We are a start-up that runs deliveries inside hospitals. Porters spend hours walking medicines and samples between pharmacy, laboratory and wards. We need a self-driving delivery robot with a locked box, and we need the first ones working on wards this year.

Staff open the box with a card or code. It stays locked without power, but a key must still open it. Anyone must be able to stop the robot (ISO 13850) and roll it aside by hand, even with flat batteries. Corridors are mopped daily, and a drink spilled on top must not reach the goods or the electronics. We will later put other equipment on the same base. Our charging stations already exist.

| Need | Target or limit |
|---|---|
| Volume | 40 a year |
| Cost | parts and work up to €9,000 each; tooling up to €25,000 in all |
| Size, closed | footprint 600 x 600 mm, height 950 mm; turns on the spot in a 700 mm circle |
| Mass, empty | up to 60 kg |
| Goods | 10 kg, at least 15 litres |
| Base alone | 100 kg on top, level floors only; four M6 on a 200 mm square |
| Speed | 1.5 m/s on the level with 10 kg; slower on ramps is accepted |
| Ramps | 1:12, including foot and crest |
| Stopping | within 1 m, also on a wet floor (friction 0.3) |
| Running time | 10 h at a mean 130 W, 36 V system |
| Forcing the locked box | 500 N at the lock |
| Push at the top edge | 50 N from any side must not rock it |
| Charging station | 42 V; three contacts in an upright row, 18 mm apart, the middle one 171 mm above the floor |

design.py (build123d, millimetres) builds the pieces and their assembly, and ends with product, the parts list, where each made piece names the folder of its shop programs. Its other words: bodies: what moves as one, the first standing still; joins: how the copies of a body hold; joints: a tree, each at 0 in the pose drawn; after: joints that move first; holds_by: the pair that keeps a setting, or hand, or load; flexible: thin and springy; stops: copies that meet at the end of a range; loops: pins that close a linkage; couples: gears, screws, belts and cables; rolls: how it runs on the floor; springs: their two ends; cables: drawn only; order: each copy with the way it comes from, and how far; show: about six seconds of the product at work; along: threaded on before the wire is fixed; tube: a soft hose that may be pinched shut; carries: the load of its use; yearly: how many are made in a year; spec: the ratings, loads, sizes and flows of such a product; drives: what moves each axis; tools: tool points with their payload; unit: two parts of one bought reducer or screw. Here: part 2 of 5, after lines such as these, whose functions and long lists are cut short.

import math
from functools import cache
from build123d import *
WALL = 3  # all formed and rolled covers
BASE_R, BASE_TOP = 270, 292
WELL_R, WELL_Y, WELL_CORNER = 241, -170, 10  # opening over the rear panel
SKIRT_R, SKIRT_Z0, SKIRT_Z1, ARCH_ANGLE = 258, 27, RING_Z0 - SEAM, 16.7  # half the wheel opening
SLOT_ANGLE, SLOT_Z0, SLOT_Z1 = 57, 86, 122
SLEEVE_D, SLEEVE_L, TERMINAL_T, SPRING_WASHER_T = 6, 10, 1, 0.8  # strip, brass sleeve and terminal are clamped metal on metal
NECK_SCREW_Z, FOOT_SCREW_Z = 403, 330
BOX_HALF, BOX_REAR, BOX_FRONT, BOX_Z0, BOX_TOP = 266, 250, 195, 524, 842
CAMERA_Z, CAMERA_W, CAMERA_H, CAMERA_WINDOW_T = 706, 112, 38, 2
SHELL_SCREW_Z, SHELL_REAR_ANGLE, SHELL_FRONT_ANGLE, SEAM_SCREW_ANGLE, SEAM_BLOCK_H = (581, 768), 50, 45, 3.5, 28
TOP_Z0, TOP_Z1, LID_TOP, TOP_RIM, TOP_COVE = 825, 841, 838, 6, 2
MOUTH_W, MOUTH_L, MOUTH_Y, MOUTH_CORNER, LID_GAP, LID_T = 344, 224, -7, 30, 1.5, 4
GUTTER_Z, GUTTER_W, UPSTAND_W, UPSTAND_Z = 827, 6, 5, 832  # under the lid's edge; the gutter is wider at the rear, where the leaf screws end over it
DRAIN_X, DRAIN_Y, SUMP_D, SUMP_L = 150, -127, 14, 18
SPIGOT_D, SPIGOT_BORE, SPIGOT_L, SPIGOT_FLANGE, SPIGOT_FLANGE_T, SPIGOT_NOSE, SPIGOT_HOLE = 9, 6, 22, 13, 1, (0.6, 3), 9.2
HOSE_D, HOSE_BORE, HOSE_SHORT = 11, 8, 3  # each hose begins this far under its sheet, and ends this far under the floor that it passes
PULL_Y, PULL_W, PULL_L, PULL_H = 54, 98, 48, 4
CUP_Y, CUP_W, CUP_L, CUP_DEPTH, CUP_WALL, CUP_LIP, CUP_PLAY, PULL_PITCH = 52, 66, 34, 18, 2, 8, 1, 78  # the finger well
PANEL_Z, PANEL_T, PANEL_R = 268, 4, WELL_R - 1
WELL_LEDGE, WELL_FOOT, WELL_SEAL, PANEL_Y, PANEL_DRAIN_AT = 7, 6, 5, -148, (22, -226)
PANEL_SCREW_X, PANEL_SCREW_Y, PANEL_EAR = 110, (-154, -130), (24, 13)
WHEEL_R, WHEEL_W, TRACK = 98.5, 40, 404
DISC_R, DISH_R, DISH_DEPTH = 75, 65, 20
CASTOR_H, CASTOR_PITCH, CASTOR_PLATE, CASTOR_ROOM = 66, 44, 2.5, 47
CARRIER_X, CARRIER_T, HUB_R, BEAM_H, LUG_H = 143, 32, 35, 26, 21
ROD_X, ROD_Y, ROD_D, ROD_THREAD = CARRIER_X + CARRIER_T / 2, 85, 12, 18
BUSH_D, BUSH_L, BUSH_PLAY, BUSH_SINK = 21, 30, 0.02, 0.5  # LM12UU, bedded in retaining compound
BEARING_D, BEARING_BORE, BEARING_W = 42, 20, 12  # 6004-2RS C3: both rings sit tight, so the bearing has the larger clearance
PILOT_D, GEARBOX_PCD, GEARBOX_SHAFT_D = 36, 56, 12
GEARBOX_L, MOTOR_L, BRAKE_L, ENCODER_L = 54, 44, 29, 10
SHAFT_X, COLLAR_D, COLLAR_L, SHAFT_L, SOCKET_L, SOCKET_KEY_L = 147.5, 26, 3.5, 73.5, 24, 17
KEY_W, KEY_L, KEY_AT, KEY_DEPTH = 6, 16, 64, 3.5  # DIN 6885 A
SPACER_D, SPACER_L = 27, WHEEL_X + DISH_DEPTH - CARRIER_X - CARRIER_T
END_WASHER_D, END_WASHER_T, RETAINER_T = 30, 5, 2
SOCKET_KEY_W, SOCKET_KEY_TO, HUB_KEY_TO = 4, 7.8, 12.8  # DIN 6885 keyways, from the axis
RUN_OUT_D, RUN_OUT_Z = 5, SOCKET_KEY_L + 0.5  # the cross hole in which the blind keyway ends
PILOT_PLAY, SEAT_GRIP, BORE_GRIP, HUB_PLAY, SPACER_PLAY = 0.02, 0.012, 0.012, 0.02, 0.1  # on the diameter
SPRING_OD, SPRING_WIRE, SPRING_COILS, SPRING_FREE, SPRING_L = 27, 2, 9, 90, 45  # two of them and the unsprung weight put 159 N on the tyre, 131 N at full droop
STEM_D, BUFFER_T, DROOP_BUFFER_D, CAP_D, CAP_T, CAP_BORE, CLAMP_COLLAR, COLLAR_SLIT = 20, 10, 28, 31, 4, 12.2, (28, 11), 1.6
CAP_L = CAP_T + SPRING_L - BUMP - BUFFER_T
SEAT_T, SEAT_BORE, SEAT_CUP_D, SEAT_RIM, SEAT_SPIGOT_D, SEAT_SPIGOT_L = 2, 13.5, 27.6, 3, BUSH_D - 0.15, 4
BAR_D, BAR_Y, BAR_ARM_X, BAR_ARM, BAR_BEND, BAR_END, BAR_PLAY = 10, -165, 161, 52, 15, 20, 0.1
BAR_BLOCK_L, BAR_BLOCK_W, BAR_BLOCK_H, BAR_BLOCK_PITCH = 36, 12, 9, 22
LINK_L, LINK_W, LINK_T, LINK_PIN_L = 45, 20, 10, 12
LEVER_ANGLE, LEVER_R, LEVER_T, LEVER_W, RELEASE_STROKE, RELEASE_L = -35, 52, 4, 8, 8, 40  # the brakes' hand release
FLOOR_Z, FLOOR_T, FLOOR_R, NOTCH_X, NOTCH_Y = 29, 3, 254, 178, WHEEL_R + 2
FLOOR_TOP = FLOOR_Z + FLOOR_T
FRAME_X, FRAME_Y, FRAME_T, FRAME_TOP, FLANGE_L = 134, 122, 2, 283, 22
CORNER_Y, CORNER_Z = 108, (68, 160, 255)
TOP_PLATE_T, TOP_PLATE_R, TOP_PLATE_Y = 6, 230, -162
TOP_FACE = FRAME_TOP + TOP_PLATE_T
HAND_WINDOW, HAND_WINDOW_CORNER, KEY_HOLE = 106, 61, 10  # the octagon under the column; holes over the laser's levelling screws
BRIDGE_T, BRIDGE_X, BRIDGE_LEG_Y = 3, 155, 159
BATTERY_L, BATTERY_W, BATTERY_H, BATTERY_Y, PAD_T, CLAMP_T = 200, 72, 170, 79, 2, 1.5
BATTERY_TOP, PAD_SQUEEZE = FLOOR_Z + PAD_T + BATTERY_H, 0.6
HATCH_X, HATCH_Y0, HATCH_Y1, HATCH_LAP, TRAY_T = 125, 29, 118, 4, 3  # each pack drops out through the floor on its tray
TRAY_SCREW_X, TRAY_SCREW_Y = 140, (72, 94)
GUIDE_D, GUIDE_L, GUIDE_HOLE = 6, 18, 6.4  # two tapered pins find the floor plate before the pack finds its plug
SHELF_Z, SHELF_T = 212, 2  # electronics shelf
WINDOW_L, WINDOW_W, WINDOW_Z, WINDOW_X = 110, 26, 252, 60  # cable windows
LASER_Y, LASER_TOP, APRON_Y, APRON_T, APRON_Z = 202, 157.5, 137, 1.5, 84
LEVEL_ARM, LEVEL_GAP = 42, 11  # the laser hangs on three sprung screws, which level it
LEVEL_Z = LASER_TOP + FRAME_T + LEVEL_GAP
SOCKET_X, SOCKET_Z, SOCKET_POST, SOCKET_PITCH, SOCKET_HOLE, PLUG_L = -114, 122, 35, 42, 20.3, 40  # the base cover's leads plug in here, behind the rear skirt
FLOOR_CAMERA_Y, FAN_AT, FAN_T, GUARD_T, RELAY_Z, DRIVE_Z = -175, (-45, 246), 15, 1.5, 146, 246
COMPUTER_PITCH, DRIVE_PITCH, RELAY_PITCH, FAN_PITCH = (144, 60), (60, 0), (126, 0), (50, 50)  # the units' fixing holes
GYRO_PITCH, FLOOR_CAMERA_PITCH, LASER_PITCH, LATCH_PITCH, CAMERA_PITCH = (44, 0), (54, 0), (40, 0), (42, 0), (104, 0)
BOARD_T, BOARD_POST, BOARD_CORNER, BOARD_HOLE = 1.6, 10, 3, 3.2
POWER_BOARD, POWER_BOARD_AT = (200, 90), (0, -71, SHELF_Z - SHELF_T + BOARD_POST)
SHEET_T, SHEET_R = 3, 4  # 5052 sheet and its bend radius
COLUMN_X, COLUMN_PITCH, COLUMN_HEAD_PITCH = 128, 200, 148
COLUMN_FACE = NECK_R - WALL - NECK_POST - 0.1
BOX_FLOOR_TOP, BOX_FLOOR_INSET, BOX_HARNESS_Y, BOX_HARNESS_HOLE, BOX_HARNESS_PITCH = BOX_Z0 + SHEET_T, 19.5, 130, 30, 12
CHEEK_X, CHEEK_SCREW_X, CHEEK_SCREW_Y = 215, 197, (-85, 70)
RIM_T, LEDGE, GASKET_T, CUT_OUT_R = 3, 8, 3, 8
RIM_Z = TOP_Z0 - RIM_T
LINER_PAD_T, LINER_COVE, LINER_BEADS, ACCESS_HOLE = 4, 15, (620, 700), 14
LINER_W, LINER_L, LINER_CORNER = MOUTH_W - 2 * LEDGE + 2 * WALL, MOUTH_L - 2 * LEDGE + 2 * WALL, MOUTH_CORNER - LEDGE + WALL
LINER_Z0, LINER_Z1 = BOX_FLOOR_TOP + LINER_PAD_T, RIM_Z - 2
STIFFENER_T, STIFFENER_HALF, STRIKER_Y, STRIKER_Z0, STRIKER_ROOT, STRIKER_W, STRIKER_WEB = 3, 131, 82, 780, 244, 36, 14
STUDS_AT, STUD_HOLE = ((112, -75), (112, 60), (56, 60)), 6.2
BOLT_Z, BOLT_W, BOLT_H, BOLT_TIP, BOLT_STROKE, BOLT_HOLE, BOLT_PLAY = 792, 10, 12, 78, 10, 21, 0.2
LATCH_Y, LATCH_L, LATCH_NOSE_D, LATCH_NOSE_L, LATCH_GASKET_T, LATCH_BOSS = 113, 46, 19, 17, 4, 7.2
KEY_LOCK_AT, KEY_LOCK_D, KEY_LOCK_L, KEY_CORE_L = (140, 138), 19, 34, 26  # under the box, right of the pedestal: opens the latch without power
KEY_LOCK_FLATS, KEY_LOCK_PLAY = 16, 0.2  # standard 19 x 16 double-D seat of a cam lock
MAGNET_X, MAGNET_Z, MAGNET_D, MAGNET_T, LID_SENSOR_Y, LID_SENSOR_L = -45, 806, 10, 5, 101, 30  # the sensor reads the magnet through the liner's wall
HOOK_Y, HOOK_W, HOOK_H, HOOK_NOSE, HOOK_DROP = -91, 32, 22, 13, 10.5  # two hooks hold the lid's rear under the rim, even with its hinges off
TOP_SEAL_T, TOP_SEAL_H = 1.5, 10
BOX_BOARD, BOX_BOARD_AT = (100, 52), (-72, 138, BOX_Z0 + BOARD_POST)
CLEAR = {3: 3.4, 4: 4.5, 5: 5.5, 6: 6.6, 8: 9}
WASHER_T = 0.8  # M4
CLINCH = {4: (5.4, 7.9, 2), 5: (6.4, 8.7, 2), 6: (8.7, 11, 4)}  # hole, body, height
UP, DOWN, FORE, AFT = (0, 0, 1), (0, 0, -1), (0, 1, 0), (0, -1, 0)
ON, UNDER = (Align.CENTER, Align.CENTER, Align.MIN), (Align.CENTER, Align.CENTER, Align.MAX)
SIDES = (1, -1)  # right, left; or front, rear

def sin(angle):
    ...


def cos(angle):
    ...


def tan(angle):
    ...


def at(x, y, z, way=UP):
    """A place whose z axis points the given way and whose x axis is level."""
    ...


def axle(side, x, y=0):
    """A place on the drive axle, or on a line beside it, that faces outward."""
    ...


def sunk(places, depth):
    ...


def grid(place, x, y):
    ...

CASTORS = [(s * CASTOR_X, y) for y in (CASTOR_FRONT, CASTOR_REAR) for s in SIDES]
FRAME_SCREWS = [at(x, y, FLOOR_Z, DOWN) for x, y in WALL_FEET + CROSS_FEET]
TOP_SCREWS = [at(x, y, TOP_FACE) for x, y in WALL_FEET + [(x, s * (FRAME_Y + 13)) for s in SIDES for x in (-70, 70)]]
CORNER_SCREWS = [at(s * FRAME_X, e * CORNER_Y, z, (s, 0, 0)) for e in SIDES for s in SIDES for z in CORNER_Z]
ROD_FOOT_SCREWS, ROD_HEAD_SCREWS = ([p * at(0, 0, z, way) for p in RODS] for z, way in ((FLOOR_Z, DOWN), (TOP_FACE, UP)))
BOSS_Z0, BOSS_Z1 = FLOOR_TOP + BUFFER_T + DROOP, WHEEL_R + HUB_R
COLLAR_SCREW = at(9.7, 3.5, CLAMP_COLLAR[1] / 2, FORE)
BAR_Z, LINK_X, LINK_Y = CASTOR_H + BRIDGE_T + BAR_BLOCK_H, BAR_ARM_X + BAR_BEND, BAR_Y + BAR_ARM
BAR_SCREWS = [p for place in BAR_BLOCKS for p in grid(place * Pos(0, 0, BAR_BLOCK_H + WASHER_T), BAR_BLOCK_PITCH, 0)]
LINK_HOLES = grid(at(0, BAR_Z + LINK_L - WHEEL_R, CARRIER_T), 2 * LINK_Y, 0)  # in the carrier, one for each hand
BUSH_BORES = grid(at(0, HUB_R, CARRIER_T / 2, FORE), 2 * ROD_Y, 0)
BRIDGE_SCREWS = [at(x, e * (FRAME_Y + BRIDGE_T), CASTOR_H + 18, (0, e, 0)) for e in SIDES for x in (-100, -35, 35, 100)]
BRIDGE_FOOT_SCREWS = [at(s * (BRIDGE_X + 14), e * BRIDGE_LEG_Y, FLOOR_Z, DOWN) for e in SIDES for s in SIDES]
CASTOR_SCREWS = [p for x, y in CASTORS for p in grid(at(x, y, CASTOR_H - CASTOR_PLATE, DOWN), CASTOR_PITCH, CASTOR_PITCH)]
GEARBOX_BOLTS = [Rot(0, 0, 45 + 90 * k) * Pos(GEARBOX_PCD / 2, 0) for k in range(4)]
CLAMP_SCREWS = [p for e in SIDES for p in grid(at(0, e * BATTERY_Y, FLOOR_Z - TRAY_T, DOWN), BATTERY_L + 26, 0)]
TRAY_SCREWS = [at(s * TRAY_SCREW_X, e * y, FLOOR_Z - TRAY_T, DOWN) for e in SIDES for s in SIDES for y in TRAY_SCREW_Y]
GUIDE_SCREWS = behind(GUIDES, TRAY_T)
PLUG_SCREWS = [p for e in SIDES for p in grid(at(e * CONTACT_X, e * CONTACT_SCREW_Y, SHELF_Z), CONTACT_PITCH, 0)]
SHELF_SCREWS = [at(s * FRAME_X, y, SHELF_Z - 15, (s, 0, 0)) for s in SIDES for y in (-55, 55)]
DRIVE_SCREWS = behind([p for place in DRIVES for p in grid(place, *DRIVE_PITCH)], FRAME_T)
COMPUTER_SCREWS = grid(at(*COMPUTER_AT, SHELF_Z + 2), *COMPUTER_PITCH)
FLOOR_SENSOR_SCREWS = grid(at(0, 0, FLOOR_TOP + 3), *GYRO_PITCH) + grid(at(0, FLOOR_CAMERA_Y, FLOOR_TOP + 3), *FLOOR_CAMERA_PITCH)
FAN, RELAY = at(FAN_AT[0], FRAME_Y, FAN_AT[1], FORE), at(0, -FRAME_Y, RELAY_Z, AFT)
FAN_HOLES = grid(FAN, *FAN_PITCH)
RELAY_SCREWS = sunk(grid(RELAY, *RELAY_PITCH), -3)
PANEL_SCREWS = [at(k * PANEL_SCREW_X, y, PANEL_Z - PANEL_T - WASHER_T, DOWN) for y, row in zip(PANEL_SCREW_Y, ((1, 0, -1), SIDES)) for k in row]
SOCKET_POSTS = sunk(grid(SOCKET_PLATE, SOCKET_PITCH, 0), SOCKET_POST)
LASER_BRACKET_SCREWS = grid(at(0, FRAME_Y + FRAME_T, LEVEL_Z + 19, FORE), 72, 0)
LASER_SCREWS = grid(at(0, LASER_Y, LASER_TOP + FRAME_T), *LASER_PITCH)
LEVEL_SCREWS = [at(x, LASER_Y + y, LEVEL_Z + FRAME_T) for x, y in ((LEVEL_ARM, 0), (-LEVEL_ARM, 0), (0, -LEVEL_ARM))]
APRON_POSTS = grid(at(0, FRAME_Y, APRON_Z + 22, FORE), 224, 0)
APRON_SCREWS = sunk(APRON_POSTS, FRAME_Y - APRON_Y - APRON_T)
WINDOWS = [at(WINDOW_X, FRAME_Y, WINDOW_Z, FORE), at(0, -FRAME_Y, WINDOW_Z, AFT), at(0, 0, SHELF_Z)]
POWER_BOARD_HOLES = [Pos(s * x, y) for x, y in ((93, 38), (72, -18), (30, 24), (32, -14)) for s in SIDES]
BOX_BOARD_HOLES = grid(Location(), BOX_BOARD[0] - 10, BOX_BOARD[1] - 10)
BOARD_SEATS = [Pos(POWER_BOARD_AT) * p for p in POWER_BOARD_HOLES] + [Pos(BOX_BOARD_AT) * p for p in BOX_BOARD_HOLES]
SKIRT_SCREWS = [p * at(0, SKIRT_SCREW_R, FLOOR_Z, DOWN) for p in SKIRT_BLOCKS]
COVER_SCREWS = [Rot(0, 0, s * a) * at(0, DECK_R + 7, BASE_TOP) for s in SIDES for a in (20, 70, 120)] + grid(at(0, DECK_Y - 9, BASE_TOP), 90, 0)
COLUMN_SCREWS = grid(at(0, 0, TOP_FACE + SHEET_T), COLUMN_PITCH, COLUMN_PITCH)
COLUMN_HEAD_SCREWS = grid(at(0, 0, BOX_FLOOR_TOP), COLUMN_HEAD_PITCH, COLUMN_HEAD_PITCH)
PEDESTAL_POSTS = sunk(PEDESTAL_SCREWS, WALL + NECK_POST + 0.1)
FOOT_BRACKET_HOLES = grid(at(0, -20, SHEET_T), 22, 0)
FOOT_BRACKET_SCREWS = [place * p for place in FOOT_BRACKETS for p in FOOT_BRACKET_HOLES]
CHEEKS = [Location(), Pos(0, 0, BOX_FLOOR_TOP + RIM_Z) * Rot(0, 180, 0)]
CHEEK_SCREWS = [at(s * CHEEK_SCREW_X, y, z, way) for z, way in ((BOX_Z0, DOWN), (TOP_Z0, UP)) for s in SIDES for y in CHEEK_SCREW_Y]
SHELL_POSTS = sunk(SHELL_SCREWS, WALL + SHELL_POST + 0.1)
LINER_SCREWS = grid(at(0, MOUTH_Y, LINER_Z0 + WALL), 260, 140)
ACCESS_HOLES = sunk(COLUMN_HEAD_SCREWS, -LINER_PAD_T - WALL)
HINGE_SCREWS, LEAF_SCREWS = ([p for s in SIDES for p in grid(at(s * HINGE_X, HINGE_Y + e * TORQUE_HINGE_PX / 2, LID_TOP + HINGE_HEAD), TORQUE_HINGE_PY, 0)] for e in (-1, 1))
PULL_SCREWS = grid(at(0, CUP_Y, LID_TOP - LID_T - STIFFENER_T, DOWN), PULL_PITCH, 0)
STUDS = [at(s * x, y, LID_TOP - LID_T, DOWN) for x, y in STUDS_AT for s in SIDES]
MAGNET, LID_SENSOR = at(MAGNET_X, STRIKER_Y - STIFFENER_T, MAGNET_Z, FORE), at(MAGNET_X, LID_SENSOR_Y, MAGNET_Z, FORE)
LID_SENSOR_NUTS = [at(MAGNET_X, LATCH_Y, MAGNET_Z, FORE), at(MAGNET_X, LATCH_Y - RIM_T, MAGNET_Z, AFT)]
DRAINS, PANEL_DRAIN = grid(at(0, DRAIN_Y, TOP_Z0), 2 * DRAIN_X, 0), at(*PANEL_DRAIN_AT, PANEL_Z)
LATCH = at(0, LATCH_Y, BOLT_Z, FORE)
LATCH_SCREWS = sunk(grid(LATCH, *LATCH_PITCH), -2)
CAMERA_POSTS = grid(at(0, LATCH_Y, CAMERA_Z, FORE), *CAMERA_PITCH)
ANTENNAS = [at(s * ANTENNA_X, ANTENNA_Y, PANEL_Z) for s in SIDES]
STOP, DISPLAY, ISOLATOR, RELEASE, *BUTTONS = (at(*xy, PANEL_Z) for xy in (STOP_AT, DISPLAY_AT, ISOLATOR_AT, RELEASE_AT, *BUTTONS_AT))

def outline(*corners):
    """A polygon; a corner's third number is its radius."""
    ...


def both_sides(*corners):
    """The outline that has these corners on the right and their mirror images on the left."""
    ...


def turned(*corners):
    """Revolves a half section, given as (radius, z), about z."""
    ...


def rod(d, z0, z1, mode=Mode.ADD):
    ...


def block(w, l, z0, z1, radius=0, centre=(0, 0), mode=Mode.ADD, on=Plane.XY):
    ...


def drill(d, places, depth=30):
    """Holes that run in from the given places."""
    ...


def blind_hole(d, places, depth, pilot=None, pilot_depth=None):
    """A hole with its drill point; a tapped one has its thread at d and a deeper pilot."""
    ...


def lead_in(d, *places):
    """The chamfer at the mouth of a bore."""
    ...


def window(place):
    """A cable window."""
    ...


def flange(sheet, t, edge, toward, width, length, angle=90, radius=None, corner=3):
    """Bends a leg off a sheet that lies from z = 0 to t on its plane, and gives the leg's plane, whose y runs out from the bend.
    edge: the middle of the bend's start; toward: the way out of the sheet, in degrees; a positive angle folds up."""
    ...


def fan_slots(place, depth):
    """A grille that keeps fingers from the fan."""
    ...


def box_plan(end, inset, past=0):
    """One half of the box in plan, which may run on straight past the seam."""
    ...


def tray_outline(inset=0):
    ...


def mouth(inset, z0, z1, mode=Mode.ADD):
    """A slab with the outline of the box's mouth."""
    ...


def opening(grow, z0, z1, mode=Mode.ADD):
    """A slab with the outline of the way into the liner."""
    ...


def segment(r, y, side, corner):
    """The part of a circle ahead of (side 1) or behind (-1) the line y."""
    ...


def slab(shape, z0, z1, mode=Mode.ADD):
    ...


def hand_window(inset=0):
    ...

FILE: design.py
@cache
def make_box_top():
    """The tray drains through the lid's gap into a gutter, and the gutter into two sumps; the upstand keeps both from the liner."""
    with BuildPart() as top:
        slab(tray_outline(1), TOP_Z0, TOP_Z1)
        slab(tray_outline(1 + TOP_RIM), LID_TOP, TOP_Z1, Mode.SUBTRACT)
        fillet(top.edges().filter_by_position(Axis.Z, LID_TOP - 0.01, LID_TOP + 0.01), TOP_COVE)
        mouth(0, GUTTER_Z, TOP_Z1, Mode.SUBTRACT)
        with BuildSketch(Plane.XY.offset(GUTTER_Z)), Locations(*[(s * DRAIN_X, DRAIN_Y + SUMP_L / 2) for s in SIDES]):
            SlotCenterToCenter(SUMP_L, SUMP_D, rotation=90)
        extrude(amount=TOP_Z1 - GUTTER_Z, mode=Mode.SUBTRACT)
        opening(UPSTAND_W, GUTTER_Z, UPSTAND_Z)
        opening(0, TOP_Z0, TOP_Z1, Mode.SUBTRACT)
        drill(SUMP_D, sunk(DRAINS, TOP_Z0 - GUTTER_Z))
        drill(CLEAR[4], HINGE_SCREWS)
    return top.part


@cache
def make_drain_spigot():
    """Bedded in sealant; z = 0 is under its flange."""
    bore, r, flange = SPIGOT_BORE / 2, SPIGOT_D / 2, SPIGOT_FLANGE / 2
    with BuildPart() as spigot:
        turned((bore, -SPIGOT_L), (r - SPIGOT_NOSE[0], -SPIGOT_L), (r, SPIGOT_NOSE[1] - SPIGOT_L), (r, 0), (flange, 0), (flange, SPIGOT_FLANGE_T), (bore, SPIGOT_FLANGE_T))
    return spigot.part


@cache
def make_top_seal():
    """Foam tape round the box top, drawn free: the shells squeeze it from 1.5 to 1 mm."""
    with BuildPart() as seal:
        with BuildSketch(Plane.XY.offset(TOP_Z1 - TOP_SEAL_H)):
            add(tray_outline(1 - TOP_SEAL_T))
            add(tray_outline(1), mode=Mode.SUBTRACT)
        extrude(amount=TOP_SEAL_H, dir=UP)
    return seal.part


@cache
def make_lid():
    with BuildPart() as lid:
        mouth(LID_GAP, LID_TOP - LID_T, LID_TOP)
        block(PULL_PITCH + 10 + CUP_PLAY, CUP_L + CUP_PLAY, LID_TOP - LID_T, LID_TOP, 4, (0, CUP_Y), Mode.SUBTRACT)
        drill(CLINCH[4][0], LEAF_SCREWS)
    return lid.part


@cache
def make_lid_stiffener():
    """Plate on six studs under the lid. The striker, bent down along its whole front edge, holds the lid's corners; a hook is bent from each side."""
    t, r = STIFFENER_T, SHEET_R
    sheet = Plane.XY.offset(LID_TOP - LID_T - t)
    front, root = STRIKER_Y - r - t, sheet.origin.Z - r
    with BuildPart() as part:
        with BuildSketch(sheet):
            add(both_sides((STIFFENER_HALF, HOOK_Y), (STIFFENER_HALF, front, 6)))
            with Locations(*[(s * 60, -12) for s in SIDES]):
                RectangleRounded(90, 76, 15, mode=Mode.SUBTRACT)
            with Locations((0, CUP_Y)):
                RectangleRounded(CUP_W + CUP_PLAY, CUP_L + CUP_PLAY, 4, mode=Mode.SUBTRACT)
        extrude(amount=t, dir=UP)
        striker = flange(sheet, t, (0, front), 90, STRIKER_ROOT, STRIKER_WEB, -90, r, 0)
        with BuildSketch(striker):
            add(both_sides((STRIKER_ROOT / 2, STRIKER_WEB), (STRIKER_W / 2, root - STRIKER_Z0, 5)))
        extrude(amount=t, dir=striker.z_dir)
        for s in SIDES:
            flange(sheet, t, (s * STIFFENER_HALF, HOOK_Y + HOOK_W / 2), 90 - 90 * s, HOOK_W, HOOK_H, -90, r, 0)
            with BuildSketch(Plane.YZ.offset(s * (STIFFENER_HALF + r))):  # the nose swings past the rim's edge as the lid opens
                add(outline((HOOK_Y, RIM_Z), (HOOK_Y - HOOK_NOSE, RIM_Z - HOOK_DROP, 2), (HOOK_Y - HOOK_NOSE, root - HOOK_H, 3), (HOOK_Y, root - HOOK_H)))
            extrude(amount=t, dir=(s, 0, 0))
        block(BOLT_W + 4, BOLT_H + 3, -5, 5, 1, (0, 1.5 - BOLT_PLAY), Mode.SUBTRACT, Plane(at(0, STRIKER_Y, BOLT_Z, FORE)))
        drill(MAGNET_D + 0.2, sunk([MAGNET], -t), t)
        drill(STUD_HOLE, sunk(STUDS, -t), t)
        drill(CLEAR[3], PULL_SCREWS)
    return part.part


@cache
def make_lid_pull():
    """A closed cup, its flange bedded in sealant: three fingers go in through a 22 mm mouth and hook under its front lip. z = 0 is the lid's face."""
    w, l = CUP_W - 2 * CUP_WALL, CUP_L - 2 * CUP_WALL
    with BuildPart() as pull:
        block(PULL_W, PULL_L, 0, PULL_H, 6, (0, PULL_Y))
        fillet(pull.edges().group_by(Axis.Z)[-1], 2)
        block(PULL_PITCH + 10, CUP_L, -LID_T, 0, 4, (0, CUP_Y))
        block(CUP_W, CUP_L, -CUP_DEPTH, 0, 6, (0, CUP_Y))
        block(w, l, CUP_WALL - CUP_DEPTH, 0, 4, (0, CUP_Y), Mode.SUBTRACT)
        block(w, l - CUP_LIP, 0, PULL_H, 4, (0, CUP_Y - CUP_LIP / 2), Mode.SUBTRACT)
        drill(2.3, [Pos(0, 0, -LID_TOP) * p for p in sunk(PULL_SCREWS, STIFFENER_T)], 7)
    return pull.part


@cache
def make_lid_gasket():
    """On the upstand, drawn free: the shut lid squeezes it from 3 to 2 mm."""
    with BuildPart() as gasket:
        opening(UPSTAND_W, UPSTAND_Z, UPSTAND_Z + GASKET_T)
        opening(0, UPSTAND_Z, UPSTAND_Z + GASKET_T, Mode.SUBTRACT)
    return gasket.part


@cache
def make_liner_gasket():
    """Drawn free: the rim squeezes it onto the liner from 3 to 2 mm."""
    with BuildPart() as gasket:
        mouth(LEDGE - WALL - 2, RIM_Z - GASKET_T, RIM_Z)
        mouth(LEDGE, RIM_Z - GASKET_T, RIM_Z, Mode.SUBTRACT)
    return gasket.part


@cache
def make_latch_gasket():
    """Drawn free: closes the bolt's way between rim and liner, which squeeze it from 4 to 2.8 mm."""
    return ring(BOLT_HOLE + 12, BOLT_HOLE, LATCH_GASKET_T)


def liner_form(top, inset=0):
    with BuildPart() as form:
        beads = [(z + dz, step) for z in LINER_BEADS for dz, step in ((-14, 0), (-6, WALL), (6, WALL), (14, 0))]  # keep the flat walls from warping
        for z, step in ((LINER_Z0 + inset, 0), *beads, (top, 0)):
            with BuildSketch(Plane.XY.offset(z)), Locations((0, MOUTH_Y)):
                RectangleRounded(LINER_W - 2 * (inset + step), LINER_L - 2 * (inset + step), LINER_CORNER - inset - step)
        loft(ruled=True)
        fillet(form.edges().group_by(Axis.Z)[0], LINER_COVE - inset)
        with Locations(at(0, MOUTH_Y + LINER_L / 2 - inset, BOLT_Z, FORE)):  # boss for the latch gasket
            Cone(24 - inset * tan(22.5), 24 - LATCH_BOSS - inset * tan(22.5), LATCH_BOSS, align=ON)
    return form.part


@cache
def make_liner():
    with BuildPart() as liner:
        add(liner_form(LINER_Z1))
        add(liner_form(LINER_Z1, WALL), mode=Mode.SUBTRACT)
        drill(CLEAR[4], LINER_SCREWS)
        drill(ACCESS_HOLE, ACCESS_HOLES)  # for the driver: these four screws let the whole box off
        drill(BOLT_HOLE, [LATCH], 20)
    return liner.part


@cache
def make_liner_pad():
    with BuildPart() as pad:
        block(LINER_W - 2 * LINER_COVE, LINER_L - 4, BOX_FLOOR_TOP, LINER_Z0, 10, (0, MOUTH_Y))
        drill(CLEAR[4], LINER_SCREWS)
        drill(ACCESS_HOLE + 6, ACCESS_HOLES)
    return pad.part


# ---- Column and box frame
@cache
def make_column_half():
    """A web with two wings; each wing has a foot bent outward and a head bent inward."""
    t, r = SHEET_T, SHEET_R
    setback = (r + t) * tan(22.5)
    half = COLUMN_FACE * math.sqrt(2) - COLUMN_X - setback
    reach = (COLUMN_X - COLUMN_FACE * cos(45)) / cos(45) - setback  # from the bend to the middle of the wing's foot and head
    height = BOX_Z0 - TOP_FACE - 2 * (r + t)
    web = Plane((COLUMN_X, 0, (BOX_Z0 + TOP_FACE) / 2), AFT, (-1, 0, 0))
    with BuildPart() as column:
        block(2 * half, height, 0, t, on=web)
        for s in SIDES:
            wing = flange(web, t, (s * half, 0), 90 - 90 * s, height, reach + 22, 45, r, 0)
            flange(wing, t, (s * height / 2, reach), 90 - 90 * s, 44, 24, -90, r)
            flange(wing, t, (-s * height / 2, reach), 90 + 90 * s, 44, 22, 90, r)
        drill(CLEAR[6], COLUMN_SCREWS, 6)
        drill(CLINCH[6][0], COLUMN_HEAD_SCREWS, 7)
        drill(CLINCH[4][0], PEDESTAL_POSTS[:4], 6)
    return column.part


@cache
def make_foot_bracket():
    t, r = SHEET_T, SHEET_R
    with BuildPart() as bracket:
        with BuildSketch():
            add(both_sides((19, -29, 3), (19, -r - t)))
        extrude(amount=t, dir=UP)
        flange(Plane.XY, t, (0, -r - t), 90, 38, FOOT_SCREW_Z - TOP_FACE - r - t + 9, 90, r)
        drill(CLEAR[5], FOOT_BRACKET_HOLES)
        drill(CLINCH[4][0], [at(0, 0, FOOT_SCREW_Z - TOP_FACE, FORE)], 6)
    return bracket.part


@cache
def make_box_floor():
    with BuildPart() as floor:
        with BuildSketch(Plane.XY.offset(BOX_Z0)):
            add(box_plan(1, BOX_FLOOR_INSET))
            add(box_plan(-1, BOX_FLOOR_INSET))
            with Locations((0, BOX_HARNESS_Y)):
                Circle(BOX_HARNESS_HOLE / 2, mode=Mode.SUBTRACT)
        extrude(amount=SHEET_T, dir=UP)
        with BuildSketch(Plane.XY.offset(BOX_Z0)), Locations(KEY_LOCK_AT):
            Circle((KEY_LOCK_D + KEY_LOCK_PLAY) / 2)
            Rectangle(KEY_LOCK_FLATS + KEY_LOCK_PLAY, 2 * KEY_LOCK_D, mode=Mode.INTERSECT)
        extrude(amount=SHEET_T, dir=UP, mode=Mode.SUBTRACT)
        drill(CLEAR[6], COLUMN_HEAD_SCREWS)
        drill(CLEAR[5], CHEEK_SCREWS[:4])
        drill(CLINCH[4][0], LINER_SCREWS)
        drill(4.2, BOARD_SEATS[8:])
        drill(HOSE_D, sunk(DRAINS, TOP_Z0 - BOX_FLOOR_TOP))
    return floor.part


@cache
def make_box_cheek():
    """The right one; the left one is the same, upside down. Its wings carry the shells' posts."""
    t, r = SHEET_T, SHEET_R
    height = RIM_Z - BOX_FLOOR_TOP - 2 * (r + t)
    web = Plane((CHEEK_X, 0, (RIM_Z + BOX_FLOOR_TOP) / 2), AFT, (-1, 0, 0))
    wings = []
    for end, post, angle in ((1, SHELL_POSTS[0].position, 90 - SHELL_FRONT_ANGLE), (-1, SHELL_POSTS[4].position, 90 - SHELL_REAR_ANGLE)):
        reach, setback = (CHEEK_X - post.X) / sin(angle), (r + t) * tan(angle / 2)
        wings.append((-post.Y + end * (reach * cos(angle) + setback), 90 + 90 * end, reach - setback + 10, angle))
    with BuildPart() as cheek:
        with BuildSketch(web):
            with Locations(((wings[0][0] + wings[1][0]) / 2, 0)):
                Rectangle(wings[1][0] - wings[0][0], height)
                RectangleRounded(130, height - 80, 25, mode=Mode.SUBTRACT)
        extrude(amount=t)
        for x, toward, length, angle in wings:
            flange(web, t, (x, 0), toward, height - 60, length, angle, r)
        for s in SIDES:
            flange(web, t, (-sum(CHEEK_SCREW_Y) / 2, s * height / 2), 90 * s, 176, 20, 90, r)
        drill(CLINCH[5][0], CHEEK_SCREWS, 7)
        drill(CLINCH[4][0], [p for post in SHELL_POSTS for p in (post, CHEEKS[1] * post)], 6)
    return cheek.part


@cache
def make_box_rim():
    """Steel frame round the mouth: carries hinges, gaskets and box top, and on a leg along its front the latch, the lid sensor and the depth camera."""
    t, sheet, front = RIM_T, Plane.XY.offset(RIM_Z), LATCH_Y - 2 * RIM_T
    with BuildPart() as rim:
        with BuildSketch(sheet):
            add(both_sides((170, -146, 10), (CHEEK_X - 6, -110, 10), (CHEEK_X - 6, 85, 10), (185, front, 10)))
        extrude(amount=t, dir=UP)
        opening(0, RIM_Z, TOP_Z0, Mode.SUBTRACT)
        leg = flange(sheet, t, (0, front), 90, 340, RIM_Z - t - BOLT_Z + 18, -90)
        reach = RIM_Z - t - CAMERA_Z + 10
        for s in SIDES:
            block(20, reach - 10, 0, t, 4, (s * CAMERA_PITCH[0] / 2, reach / 2 + 5), on=leg)
        drill(CLEAR[5], CHEEK_SCREWS[4:])
        drill(CLINCH[4][0], HINGE_SCREWS)
        drill(SPIGOT_HOLE, DRAINS)
        drill(8.2, LID_SENSOR_NUTS[:1], t)
        drill(CLINCH[4][0], LATCH_SCREWS + CAMERA_POSTS, 6)
        drill(BOLT_HOLE, [LATCH], 6)
    return rim.part


# ---- Base frame
@cache
def make_floor_plate():
    with BuildPart() as plate:
        with BuildSketch(Plane.XY.offset(FLOOR_Z)):
            Circle(FLOOR_R)
            with Locations(*[(s * (NOTCH_X + 50), 0) for s in SIDES]):
                RectangleRounded(100, 2 * NOTCH_Y, 6, mode=Mode.SUBTRACT)
            with Locations(*CASTORS):
                Circle(CASTOR_ROOM, mode=Mode.SUBTRACT)
            with Locations((0, FLOOR_CAMERA_Y)):
                Circle(17, mode=Mode.SUBTRACT)
            with Locations(*[(0, e * (HATCH_Y0 + HATCH_Y1) / 2) for e in SIDES]):
                RectangleRounded(2 * HATCH_X, HATCH_Y1 - HATCH_Y0, 5, mode=Mode.SUBTRACT)
        extrude(amount=FLOOR_T)
        drill(CLEAR[6], FRAME_SCREWS + ROD_FOOT_SCREWS + BRIDGE_FOOT_SCREWS)
        drill(HOSE_D, [at(*PANEL_DRAIN_AT, FLOOR_TOP)])
        drill(GUIDE_HOLE, GUIDE_SCREWS)
        drill(CLEAR[4], SKIRT_SCREWS)
        drill(CLINCH[5][0], TRAY_SCREWS)
        drill(CLINCH[4][0], FLOOR_SENSOR_SCREWS)
    return plate.part


@cache
def make_side_wall():
    t, height = FRAME_T, FRAME_TOP - FLOOR_TOP - 4 * FRAME_T
    web = Plane((FRAME_X - t, 0, (FRAME_TOP + FLOOR_TOP) / 2), FORE, (1, 0, 0))
    with BuildPart() as wall:
        block(2 * FRAME_Y, height, 0, t, 3, on=web)
        for s in SIDES:
            flange(web, t, (0, s * height / 2), 90 * s, 132, FLANGE_L)
        with BuildSketch(Plane(axle(1, FRAME_X))), Locations((0, 23)):
            SlotOverall(146, 86, rotation=90)  # the gearmotor goes in, and rises and falls, here
        extrude(amount=-t, mode=Mode.SUBTRACT)
        drill(CLINCH[6][0], FRAME_SCREWS + TOP_SCREWS, 10)
        drill(CLEAR[5], [at(FRAME_X, e * CORNER_Y, z, (1, 0, 0)) for e in SIDES for z in CORNER_Z], 4)
        drill(CLEAR[4], SHELF_SCREWS + DRIVE_SCREWS, 4)
    return wall.part


def cross_member(end):
    t, height, half = FRAME_T, FRAME_TOP - FLOOR_TOP - 4 * FRAME_T, FRAME_X - 3 * FRAME_T
    web = Plane(at(0, end * (FRAME_Y - t), (FRAME_TOP + FLOOR_TOP) / 2, (0, end, 0)))
    with BuildPart() as member:
        block(2 * half, height, 0, t, on=web)
        flange(web, t, (0, height / 2), 90, 180, FLANGE_L)
        flange(web, t, (0, -height / 2), -90, 84, FLANGE_L)
        for s in SIDES:
            flange(web, t, (s * half, 0), 90 - 90 * s, height - 12, 20, -90)
        window(WINDOWS[end < 0])
        drill(CLINCH[6][0], FRAME_SCREWS + TOP_SCREWS, 10)
        drill(CLINCH[5][0], CORNER_SCREWS + BRIDGE_SCREWS, 6)
        drill(CLINCH[4][0], RELAY_SCREWS + SOCKET_POSTS + LASER_BRACKET_SCREWS + APRON_POSTS + FAN_HOLES, 6)
        fan_slots(FAN, t)
    return member.part


@cache
def make_front_member():
    return cross_member(1)


@cache
def make_rear_member():
    return cross_member(-1)

def castor_bridge(end):
    t, sheet = BRIDGE_T, Plane(Pos(0, 0, CASTOR_H) * Rot(0, 0, 90 - 90 * end))
    root, x, leg = FRAME_Y + 2 * t, BRIDGE_X - 2 * t, 42
    with BuildPart() as bridge:
        with BuildSketch(sheet):
            add(both_sides((124, root), (124, root + 6), (x, root + 6), (x, BRIDGE_LEG_Y + leg / 2 + 4), (128, 206, 5), (70, 206, 10), (45, 160, 10)))
        extrude(amount=t, dir=UP)
        flange(sheet, t, (0, root), -90, 236, 22)
        for s in SIDES:
            drop = CASTOR_H - FLOOR_TOP - 3 * t
            down = flange(sheet, t, (s * x, BRIDGE_LEG_Y), 90 - 90 * s, leg, drop, -90, corner=0)
            flange(down, t, (0, drop), 90, leg, 22)
        drill(CLEAR[5], BRIDGE_SCREWS, 6)
        drill(CLINCH[6][0], BRIDGE_FOOT_SCREWS, 8)
        drill(CLINCH[5][0], CASTOR_SCREWS, 8)
        drill(CLINCH[4][0], BAR_SCREWS)
    return bridge.part


@cache
def make_front_bridge():
    return castor_bridge(1)


@cache
def make_rear_bridge():
    return castor_bridge(-1)


@cache
def make_top_plate():
    with BuildPart() as plate:
        with BuildSketch(Plane.XY.offset(FRAME_TOP)):
            add(segment(TOP_PLATE_R, TOP_PLATE_Y, 1, 5))
            add(hand_window(), mode=Mode.SUBTRACT)  # room for the plugs; a hand reaches them, the fuses and the board
            with Locations(*[(s * 188, 0) for s in SIDES]):
                SlotOverall(110, 26, rotation=90, mode=Mode.SUBTRACT)  # hand holes, which also let warm air rise
        extrude(amount=TOP_PLATE_T)
        drill(CLEAR[6], TOP_SCREWS + ROD_HEAD_SCREWS)
        drill(6, COLUMN_SCREWS)  # add-on face: four M6 on a 200 mm square
        drill(5, FOOT_BRACKET_SCREWS)
        drill(4, COVER_SCREWS + PANEL_SCREWS)
        drill(KEY_HOLE, sunk(LEVEL_SCREWS, LEVEL_Z + FRAME_T - TOP_FACE))
    return plate.part


@cache
def make_battery_tray():
    x, y0, y1 = HATCH_X + HATCH_LAP, HATCH_Y0 - HATCH_LAP, HATCH_Y1 + HATCH_LAP
    ear, (near, far) = TRAY_SCREW_X + 9, TRAY_SCREW_Y
    with BuildPart() as tray:
        with BuildSketch(Plane.XY.offset(FLOOR_Z - TRAY_T)):
            add(both_sides((x, y0, 5), (x, near - 14), (ear, near - 8, 4), (ear, far + 8, 4), (x, far + 14), (x, y1, 5)))
        extrude(amount=TRAY_T, dir=UP)
        drill(CLEAR[5], TRAY_SCREWS + CLAMP_SCREWS)
        drill(CLEAR[3], GUIDE_SCREWS)
    return tray.part


@cache
def make_battery_clamp():
    """Stands at one end of a pack, and holds it down and, by two lips, sideways."""
    t, width, grip = CLAMP_T, 56, 50
    sheet, end = Plane.XY.offset(BATTERY_TOP + PAD_T - PAD_SQUEEZE), BATTERY_L / 2 + 0.5 - t
    drop = sheet.origin.Z - FLOOR_Z - 3 * t
    with BuildPart() as clamp:
        block(grip, BATTERY_W + 0.6 - 2 * t, 0, t, 2, (end - grip / 2, 0), on=sheet)
        for s in SIDES:
            flange(sheet, t, (end - grip / 2, s * (BATTERY_W / 2 + 0.3 - t)), 90 * s, grip - 20, 12, -90)
        down = flange(sheet, t, (end, 0), 0, width, drop, -90, corner=0)
        flange(down, t, (0, drop), 90, width, 18)
        drill(CLINCH[5][0], [Pos(0, -BATTERY_Y) * CLAMP_SCREWS[0]], 6)
    return clamp.part


@cache
def make_battery_pad():
    with BuildPart() as pad:
        block(BATTERY_L - 14, BATTERY_W - 12, 0, PAD_T, 5)
    return pad.part


@cache
def make_shelf():
    t, half = SHELF_T, FRAME_X - FRAME_T - 2 * SHELF_T
    sheet = Plane.XY.offset(SHELF_Z - t)
    with BuildPart() as shelf:
        with BuildSketch(sheet):
            add(both_sides((half - 8, -116, 3), (half, -92), (half, 92), (half - 8, 116, 3)))
        extrude(amount=t, dir=UP)
        for s in SIDES:
            flange(sheet, t, (s * half, 0), 90 - 90 * s, 176, 19, -90)
        window(WINDOWS[2])
        drill(CLINCH[4][0], SHELF_SCREWS + COMPUTER_SCREWS, 6)
        drill(CLEAR[4], PLUG_SCREWS, 3)
        drill(4.2, BOARD_SEATS[:8], 12)
    return shelf.part


@cache
def make_rear_panel():
    with BuildPart() as panel:
        slab(segment(PANEL_R, PANEL_Y, -1, WELL_CORNER), PANEL_Z - PANEL_T, PANEL_Z)
        ear_y = PANEL_SCREW_Y[1] + PANEL_EAR[1] / 2
        for s in SIDES:
            block(PANEL_EAR[0], 2 * (ear_y - PANEL_Y), PANEL_Z - PANEL_T, PANEL_Z, 5, (s * PANEL_SCREW_X, PANEL_Y))
        drill(CLEAR[4], PANEL_SCREWS, 6)
        drill(22.3, [STOP, ISOLATOR], 6)
        block(3.4, 6, -PANEL_T, 0, centre=(0, 10.4), mode=Mode.SUBTRACT, on=Plane(ISOLATOR))  # keeps the isolator from turning
        drill(16.2, [*BUTTONS, RELEASE], 6)
        drill(6.5, ANTENNAS, 6)
        drill(SPIGOT_HOLE, [PANEL_DRAIN], 6)
        block(50.6, 24.6, -PANEL_T, 0, 2, mode=Mode.SUBTRACT, on=Plane(DISPLAY))
    return panel.part


@cache
def make_socket_plate():
    with BuildPart() as plate:
        block(SOCKET_PITCH + 14, 32, 0, FRAME_T, 4)
        drill(CLEAR[4], grid(at(0, 0, FRAME_T), SOCKET_PITCH, 0))
        drill(SOCKET_HOLE, [at(0, 0, FRAME_T)])
    return plate.part


@cache
def make_laser_bracket():
    t, sheet, half = FRAME_T, Plane.XY.offset(LEVEL_Z), LEVEL_ARM + 10
    with BuildPart() as bracket:
        with BuildSketch(sheet):
            add(both_sides((half, FRAME_Y + 2 * t), (half, LASER_Y + 10, 5)))
        extrude(amount=t, dir=UP)
        flange(sheet, t, (0, FRAME_Y + 2 * t), -90, 2 * half, 24)
        drill(CLEAR[4], LASER_BRACKET_SCREWS + LEVEL_SCREWS, 4)
    return bracket.part


@cache
def make_laser_plate():
    """Carries the scanner; a turn of its rear screw tilts the beam by one degree."""
    half = LEVEL_ARM + 10
    with BuildPart() as plate:
        with BuildSketch(Plane.XY.offset(LASER_TOP)):
            add(both_sides((14, LASER_Y - half, 5), (half, LASER_Y - 14, 5), (half, LASER_Y + 22, 5)))
        extrude(amount=FRAME_T, dir=UP)
        drill(CLEAR[4], LASER_SCREWS)
        drill(CLINCH[4][0], LEVEL_SCREWS)
    return plate.part


@cache
def make_laser_apron():
    """Floor and back wall of the laser slot."""
    t, sheet = APRON_T, Plane.XY.offset(APRON_Z)
    with BuildPart() as apron:
        with BuildSketch(sheet):
            Circle(SKIRT_R - WALL - 1)
            add(both_sides((208, APRON_Y + 2 * t), (208, BASE_R)), mode=Mode.INTERSECT)
            with Locations((0, LASER_Y)):
                Circle(29, mode=Mode.SUBTRACT)
        extrude(amount=t, dir=UP)
        flange(sheet, t, (0, APRON_Y + 2 * t), -90, 416, SLOT_Z1 - 1 - APRON_Z - 2 * t)
        drill(CLEAR[4], APRON_SCREWS, 4)
    return apron.part


@cache
def make_fan_guard():
    with BuildPart() as guard:
        block(60, 60, 0, GUARD_T, 4)
        fan_slots(at(0, 0, GUARD_T), GUARD_T)
        drill(CLEAR[4], grid(at(0, 0, GUARD_T), *FAN_PITCH))
    return guard.part


def board(size, holes):
    with BuildPart() as part:
        block(*size, 0, BOARD_T, BOARD_CORNER)
        drill(BOARD_HOLE, sunk(holes, -BOARD_T))
    return part.part


@cache
def make_power_board():
    return board(POWER_BOARD, POWER_BOARD_HOLES)


@cache
def make_box_board():
    return board(BOX_BOARD, BOX_BOARD_HOLES)


# ---- Drive and suspension. Pieces on the axle are built along z, which points outward.
def carrier_outline():
    """Hub, beam and two bosses, with a lug beyond each; y is up."""
    near, far, end, foot = ROD_Y - CARRIER_T / 2, ROD_Y + CARRIER_T / 2, LUG_H / 2 - LINK_Y, BOSS_Z0 - WHEEL_R
    return both_sides((end, HUB_R, 6), (end, HUB_R - LUG_H, 6), (far, HUB_R - LUG_H, 9), (far, foot, 2), (near, foot, 2), (near, HUB_R - BEAM_H, 9), (HUB_R, HUB_R - BEAM_H, 9), (HUB_R, -HUB_R, 30))


@cache
def make_wheel_carrier():
    seat, boss = CARRIER_T - 2 * BEARING_W, BOSS_Z1 - BOSS_Z0
    with BuildPart() as carrier:
        extrude(carrier_outline(), CARRIER_T, UP)
        rod(PILOT_D + PILOT_PLAY, 0, seat, Mode.SUBTRACT)  # H7, centres the gearbox
        rod(BEARING_D - BORE_GRIP, seat, CARRIER_T, Mode.SUBTRACT)  # M7
        lead_in(BEARING_D - BORE_GRIP, at(0, 0, CARRIER_T))
        lead_in(PILOT_D + PILOT_PLAY, at(0, 0, 0, DOWN))
        drill(CLEAR[5], sunk(GEARBOX_BOLTS, -CARRIER_T), CARRIER_T)
        drill(BUSH_D + BUSH_PLAY, BUSH_BORES, boss)  # reamed through, for two bushes in line
        lead_in(BUSH_D + BUSH_PLAY, *BUSH_BORES)
        blind_hole(8, LINK_HOLES, 16, 6.8, 20)
    return carrier.part


@cache
def make_anti_roll_bar():
    """Lies along x, with its arms forward."""
    tip = LINK_X + BAR_END
    with BuildPart() as bar:
        with BuildLine() as path:
            FilletPolyline((tip, BAR_ARM), (BAR_ARM_X, BAR_ARM), (BAR_ARM_X, 0), (-BAR_ARM_X, 0), (-BAR_ARM_X, BAR_ARM), (-tip, BAR_ARM), radius=BAR_BEND)
        with BuildSketch(Plane((tip, BAR_ARM, 0), z_dir=(1, 0, 0))):
            Circle(BAR_D / 2)
        sweep(path=path.wire())
        ends = bar.faces().sort_by(Axis.X)
        chamfer(ends[0].edges() + ends[-1].edges(), 0.5)
    return bar.part


def bar_block_outline():
    return both_sides((BAR_BLOCK_L / 2, 0), (BAR_BLOCK_L / 2, BAR_BLOCK_H, 1))


@cache
def make_bar_block():
    """Half a bearing; z = 0 is the joint face. The bar's bends, next to the blocks, keep it from wandering sideways."""
    with BuildPart() as half:
        with BuildSketch(Plane.XZ):
            add(bar_block_outline())
            Circle((BAR_D + BAR_PLAY) / 2, mode=Mode.SUBTRACT)
        extrude(amount=BAR_BLOCK_W / 2, both=True)
        drill(CLEAR[4], grid(at(0, 0, BAR_BLOCK_H), BAR_BLOCK_PITCH, 0))
    return half.part


@cache
def make_drop_link():
    """Hangs from the carrier's pin, and takes the bar's end in its lower eye."""
    with BuildPart() as link:
        with BuildSketch(), Locations((0, -LINK_L / 2)):
            SlotCenterToCenter(LINK_L, LINK_W, rotation=90)
        extrude(amount=LINK_T)
        with Locations((0, 0), (0, -LINK_L)):
            Hole((BAR_D + BAR_PLAY) / 2)
    return link.part


@cache
def make_wheel_shaft():
    r, seats = BEARING_BORE / 2, COLLAR_L + 2 * BEARING_W
    tight, free = r + SEAT_GRIP / 2, r - HUB_PLAY / 2
    with BuildPart() as shaft:  # k6 under the bearings, g6 under spacer and wheel
        turned((0, 0), (COLLAR_D / 2, 0), (COLLAR_D / 2, COLLAR_L), (tight, COLLAR_L), (tight, seats), (free, seats + 0.5), (free, SHAFT_L - 0.8), (r - 0.8, SHAFT_L), (0, SHAFT_L))
        blind_hole(GEARBOX_SHAFT_D, [at(0, 0, 0, DOWN)], SOCKET_L)
        lead_in(GEARBOX_SHAFT_D, at(0, 0, 0, DOWN))
        drill(RUN_OUT_D, [at(r, 0, RUN_OUT_Z, (1, 0, 0))], r - 2)
        block(SOCKET_KEY_TO, SOCKET_KEY_W, 0, SOCKET_KEY_L, centre=(SOCKET_KEY_TO / 2, 0), mode=Mode.SUBTRACT)  # DIN 6885 keyway for the gearbox shaft
        with BuildSketch(Plane.YZ.offset(r - KEY_DEPTH)), Locations((0, KEY_AT)):
            SlotOverall(KEY_L, KEY_W, rotation=90)
        extrude(amount=KEY_W, mode=Mode.SUBTRACT)
        blind_hole(8, [at(0, 0, SHAFT_L)], 19, 6.8, 23)
    return shaft.part


@cache
def make_wheel_disc():
    r = BEARING_BORE / 2
    with BuildPart() as disc:
        turned((DISH_R, 0), (DISC_R, 0), (DISC_R, WHEEL_W), (r + 0.5, WHEEL_W), (r, WHEEL_W - 0.5), (r, DISH_DEPTH + 0.5), (r + 0.5, DISH_DEPTH), (DISH_R, DISH_DEPTH, 3))
        block(HUB_KEY_TO, KEY_W, DISH_DEPTH, WHEEL_W, centre=(HUB_KEY_TO / 2, 0), mode=Mode.SUBTRACT)  # DIN 6885 keyway
    return disc.part


@cache
def make_tyre():
    with BuildPart() as tyre:
        turned((DISC_R, 0), (WHEEL_R, 1, 5), (WHEEL_R, WHEEL_W - 1, 5), (DISC_R, WHEEL_W))
    return tyre.part


def ring(outer, bore, length, edge=0):
    with BuildPart() as part:
        rod(outer, 0, length)
        rod(bore, 0, length, Mode.SUBTRACT)
        if edge:
            chamfer(part.edges().filter_by(GeomType.CIRCLE).group_by(Axis.Z)[-1].sort_by(SortBy.RADIUS)[-1], edge)
    return part.part


@cache
def make_wheel_spacer():
    return ring(SPACER_D, BEARING_BORE + SPACER_PLAY, SPACER_L, 0.5)


@cache
def make_end_washer():
    return ring(END_WASHER_D, CLEAR[8], END_WASHER_T, 1)


@cache
def make_bearing_retainer():
    with BuildPart() as retainer:
        add(ring(2 * HUB_R, PILOT_D + 1, RETAINER_T))
        drill(CLEAR[5], sunk(GEARBOX_BOLTS, -RETAINER_T))
    return retainer.part


@cache
def make_spring_seat():
    """Sits in the carrier's bore and cups the spring's lower end."""
    bore, spigot, cup, foot, top = SEAT_BORE / 2, SEAT_SPIGOT_D / 2, SEAT_CUP_D / 2, -SEAT_SPIGOT_L, SEAT_T + SEAT_RIM
    with BuildPart() as seat:
        turned((bore, foot), (spigot - 0.4, foot), (spigot, foot + 0.4), (spigot, 0), (CAP_D / 2, 0), (CAP_D / 2, top), (cup, top), (cup, SEAT_T), (bore, SEAT_T))
    return seat.part


@cache
def make_spring_cap():
    """Its stem guides the spring and carries the upper buffer. Built stem up."""
    bore = CAP_BORE / 2
    with BuildPart() as cap:
        turned((bore, 0), (CAP_D / 2, 0), (CAP_D / 2, CAP_T), (STEM_D / 2, CAP_T), (STEM_D / 2, CAP_L - 0.5), (STEM_D / 2 - 0.5, CAP_L), (bore, CAP_L))
    return cap.part


@cache
def make_buffer():
    return ring(STEM_D, ROD_D + 0.4, BUFFER_T)


@cache
def make_droop_buffer():
    return ring(DROOP_BUFFER_D, ROD_D + 0.4, BUFFER_T)


@cache
def make_spring():
    return ring(SPRING_OD, SPRING_OD - 2 * SPRING_WIRE, SPRING_L)


# ---- Standard parts
def key_socket(across, top, depth):
    with BuildSketch(Plane.XY.offset(top)) as sketch:
        RegularPolygon(across / 2, 6, major_radius=False)
    extrude(sketch.sketch, -depth, mode=Mode.SUBTRACT)


def hexagon(across, z0, z1):
    with BuildSketch(Plane.XY.offset(z0)) as sketch:
        RegularPolygon(across / 2, 6, major_radius=False)
    extrude(sketch.sketch, z1 - z0)


@cache
def make_button_screw(d, length):  # ISO 7380
    head, height, key = {3: (5.7, 1.65, 2), 4: (7.6, 2.2, 2.5), 5: (9.5, 2.75, 3), 6: (10.5, 3.3, 4), 8: (14, 4.4, 5)}[d]
    with BuildPart() as screw:
        with BuildSketch(Plane.XZ):
            with BuildLine():
                rim = Polyline((0.62 * key, height), (0, height), (0, -length), (0.4 * d, -length), (d / 2, 0.1 * d - length), (d / 2, 0), (head / 2, 0), (head / 2, 0.15 * height))
                RadiusArc(rim @ 1, rim @ 0, -0.6 * head)
            make_face()
        revolve(axis=Axis.Z)
        key_socket(key, height, 0.6 * height)
    return screw.part


@cache
def make_cap_screw(d, length):  # ISO 4762
    head, key = {4: (7, 3), 5: (8.5, 4)}[d]
    with BuildPart() as screw:
        turned((0, -length), (0.4 * d, -length), (d / 2, 0.1 * d - length), (d / 2, 0), (head / 2, 0), (head / 2, 0.9 * d), (head / 2 - 0.1 * d, d), (0, d))
        key_socket(key, d, 0.55 * d)
    return screw.part


@cache
def make_countersunk_screw(d, length):  # ISO 10642
    with BuildPart() as screw:
        turned((0, -length), (0.4 * d, -length), (d / 2, 0.1 * d - length), (d / 2, -0.62 * d), (1.12 * d, 0), (0, 0))
        key_socket(0.64 * d, 0, 0.44 * d)
    return screw.part


@cache
def make_security_screw(d, length, countersunk=False):
    """The pin in its socket keeps a common key out."""
    top = 0 if countersunk else 0.55 * d
    with BuildPart() as screw:
        add(make_countersunk_screw(d, length) if countersunk else make_button_screw(d, length))
        rod(0.25 * d, top - 0.5 * d, top)
    return screw.part


@cache
def make_tapping_screw(d, length):
    with BuildPart() as screw:
        turned((0, -length), (0.1 * d, -length), (d / 2, 0.8 * d - length), (d / 2, 0), (0.95 * d, 0), (0.95 * d, 0.83 * d, 0.3 * d), (0, 0.83 * d))
        for w, l in ((d, 0.2 * d), (0.2 * d, d)):
            block(w, l, 0.4 * d, d, mode=Mode.SUBTRACT)
    return screw.part


@cache
def make_washer():  # ISO 7089 M4
    return ring(9, 4.3, WASHER_T)


@cache
def make_panel_spacer():
    return ring(8, 4.3, FRAME_TOP - PANEL_Z)


@cache
def make_weld_stud():  # ISO 13918 PT, M4 x 10
    with BuildPart() as stud:
        turned((0, 0), (2.75, 0), (2.75, 0.75), (2.5, 1), (1.75, 1), (1.75, 2), (2, 2), (2, 9.6), (1.6, 10), (0, 10))
    return stud.part


@cache
def make_magnet():
    with BuildPart() as magnet:
        rod(MAGNET_D, 0, MAGNET_T)
        chamfer(magnet.edges().filter_by(GeomType.CIRCLE), 0.2)
    return magnet.part


@cache
def make_hose(z0, z1):
    """Hangs from z = 0."""
    with BuildPart() as hose:
        rod(HOSE_D, z0 - z1, 0)
        rod(HOSE_BORE, z0 - z1, 0, Mode.SUBTRACT)
    return hose.part


@cache
def make_guide_rod():
    length = FRAME_TOP - FLOOR_TOP
    with BuildPart() as shaft:
        rod(ROD_D, 0, length)
        chamfer(shaft.edges().filter_by(GeomType.CIRCLE), 0.5)
        blind_hole(6, [at(0, 0, 0, DOWN), at(0, 0, length)], ROD_THREAD, 5, ROD_THREAD + 3)
    return shaft.part


@cache
def make_clamp_collar():
    outer, height = CLAMP_COLLAR
    with BuildPart() as collar:
        add(ring(outer, ROD_D, height, 0.5))
        block(outer / 2, COLLAR_SLIT, 0, height, centre=(outer / 4, 0), mode=Mode.SUBTRACT)
        drill(7.3, sunk([COLLAR_SCREW], -10), 10)
        drill(4.3, [COLLAR_SCREW], COLLAR_SCREW.position.Y)
        drill(4, [COLLAR_SCREW], outer)
    return collar.part


@cache
def make_link_pin():  # ISO 7379 shoulder screw; z = 0 is the shoulder's foot
    with BuildPart() as screw:
        turned((0, -13), (3.25, -13), (4, -12.25), (4, 0), (BAR_D / 2, 0), (BAR_D / 2, LINK_PIN_L), (8, LINK_PIN_L), (8, LINK_PIN_L + 6.4), (7.4, LINK_PIN_L + 7), (0, LINK_PIN_L + 7))
        key_socket(5, LINK_PIN_L + 7, 4)
    return screw.part


@cache
def make_guide_pin():
    with BuildPart() as pin:
        turned((0, 0), (GUIDE_D / 2, 0), (GUIDE_D / 2, GUIDE_L / 2), (0.8, GUIDE_L), (0, GUIDE_L))
        drill(3, [at(0, 0, 0, DOWN)], 7)
    return pin.part


@cache
def make_level_spring():
    return ring(8, 6, LEVEL_GAP)


@cache
def make_contact_sleeve():
    return ring(SLEEVE_D, 3.2, SLEEVE_L)


@cache
def make_spring_washer():  # DIN 127 M3, as pressed flat
    return ring(6.2, 3.1, SPRING_WASHER_T)


@cache
def make_ring_terminal():  # the wire leaves along x
    with BuildPart() as terminal:
        rod(8, 0, TERMINAL_T)
        block(8, 4, 0, TERMINAL_T, centre=(5, 0))
        with Locations(at(7, 0, 2.1, (1, 0, 0))):
            Cylinder(2.1, 7, align=ON)
        rod(3.2, 0, TERMINAL_T, Mode.SUBTRACT)
    return terminal.part


@cache
def make_grommet(hole, bore, skin):
    """For a 3 mm wall whose face is z = 0; a skin closes it."""
    r, lip = hole / 2, hole / 2 + 2
    inside = [(bore / 2, 0.5), (0, 0.5), (0, 1.5)] if skin else [(bore / 2, 1.5)]
    with BuildPart() as grommet:
        turned(*inside, (lip, 1.5, 1), (lip, 0), (r, 0), (r, -WALL), (lip, -WALL), (lip, -WALL - 1.5), (bore / 2, -WALL - 1.5))
    return grommet.part


@cache
def make_harness_grommet():
    """Split, and tight on its two cables."""
    with BuildPart() as grommet:
        add(make_grommet(BOX_HARNESS_HOLE, 24, False))
        rod(24, -WALL - 1.5, 1.5)
        drill(5, grid(at(0, 0, 1.5), BOX_HARNESS_PITCH, 0))
    return grommet.part


@cache
def make_nut(d, across, height):
    with BuildPart() as nut:
        hexagon(across, 0, height)
        Hole(d / 2)
    return nut.part


@cache
def make_flange_nut():  # M4
    with BuildPart() as nut:
        hexagon(7, 0, 4.6)
        turned((0, 0), (5, 0), (5, 0.8), (3.4, 1.5), (0, 1.5))
        Hole(2)
    return nut.part


@cache
def make_clinch_nut(d):
    hole, body, height = CLINCH[d]
    with BuildPart() as nut:
        turned((d / 2, -0.9), (hole / 2, -0.9), (hole / 2, 0), (body / 2, 0), (body / 2, height), (d / 2, height))
    return nut.part


@cache
def make_board_standoff():
    return ring(4.2, 3, BOARD_POST)


@cache
def make_insert():
    with BuildPart() as insert:
        turned((2, 0), (2.5, 0), (2.5, -8), (2, -8))
    return insert.part


@cache
def make_post(length):  # hexagon standoff M4, male and female
    with BuildPart() as post:
        hexagon(7, 0, length)
        rod(4, -8, 0)
        drill(4, [at(0, 0, length)], 9)
    return post.part


@cache
def make_ball_bush():
    with BuildPart() as bush:
        rod(BUSH_D, 0, BUSH_L)
        chamfer(bush.edges().filter_by(GeomType.CIRCLE), 0.4)
        drill(17.4, [at(0, 0, 0, DOWN), at(0, 0, BUSH_L)], 0.6)  # the end seals lie a little inside the sleeve
        Hole(ROD_D / 2 + 0.02)
    return bush.part


@cache
def make_bearing_inner():
    return ring(27, BEARING_BORE, BEARING_W)


@cache
def make_bearing_outer():
    return ring(BEARING_D, 27.6, BEARING_W)


@cache
def make_key():
    with BuildPart() as key:
        with BuildSketch(Plane.YZ.offset(BEARING_BORE / 2 - KEY_DEPTH)), Locations((0, KEY_AT)):
            SlotOverall(KEY_L, KEY_W, rotation=90)
        extrude(amount=KEY_W)
    return key.part


@cache
def make_edge_trim():
    with BuildPart() as trim:
        for grow, z0, z1 in ((6, 0, 1.5), (0, -FRAME_T, 0), (6, -FRAME_T - 1.5, -FRAME_T)):
            with BuildSketch(Plane.XY.offset(z0)):
                SlotOverall(WINDOW_L + grow, WINDOW_W + grow)
                SlotOverall(WINDOW_L - 3, WINDOW_W - 3, mode=Mode.SUBTRACT)
            extrude(amount=z1 - z0)
    return trim.part


# ---- The gearmotor: z = 0 is the gearbox flange, and its sockets point along +x
MOTOR_Z = -GEARBOX_L
BRAKE_Z = MOTOR_Z - MOTOR_L
ENCODER_Z = BRAKE_Z - BRAKE_L
MOTOR_SOCKETS = {"motor": (45, BRAKE_Z + 8), "brake": (33, ENCODER_Z + 12), "encoder": (27, ENCODER_Z - 5)}
LEVER, SHEATH_LUG = (Rot(0, 0, LEVER_ANGLE) * Pos(0, 0, BRAKE_Z + z) for z in (-9, 18))


def motor_socket(name, d):
    r, z = MOTOR_SOCKETS[name]
    with Locations(at(r, 0, z, (1, 0, 0))):
        Cylinder(d / 2, 9, align=UNDER)
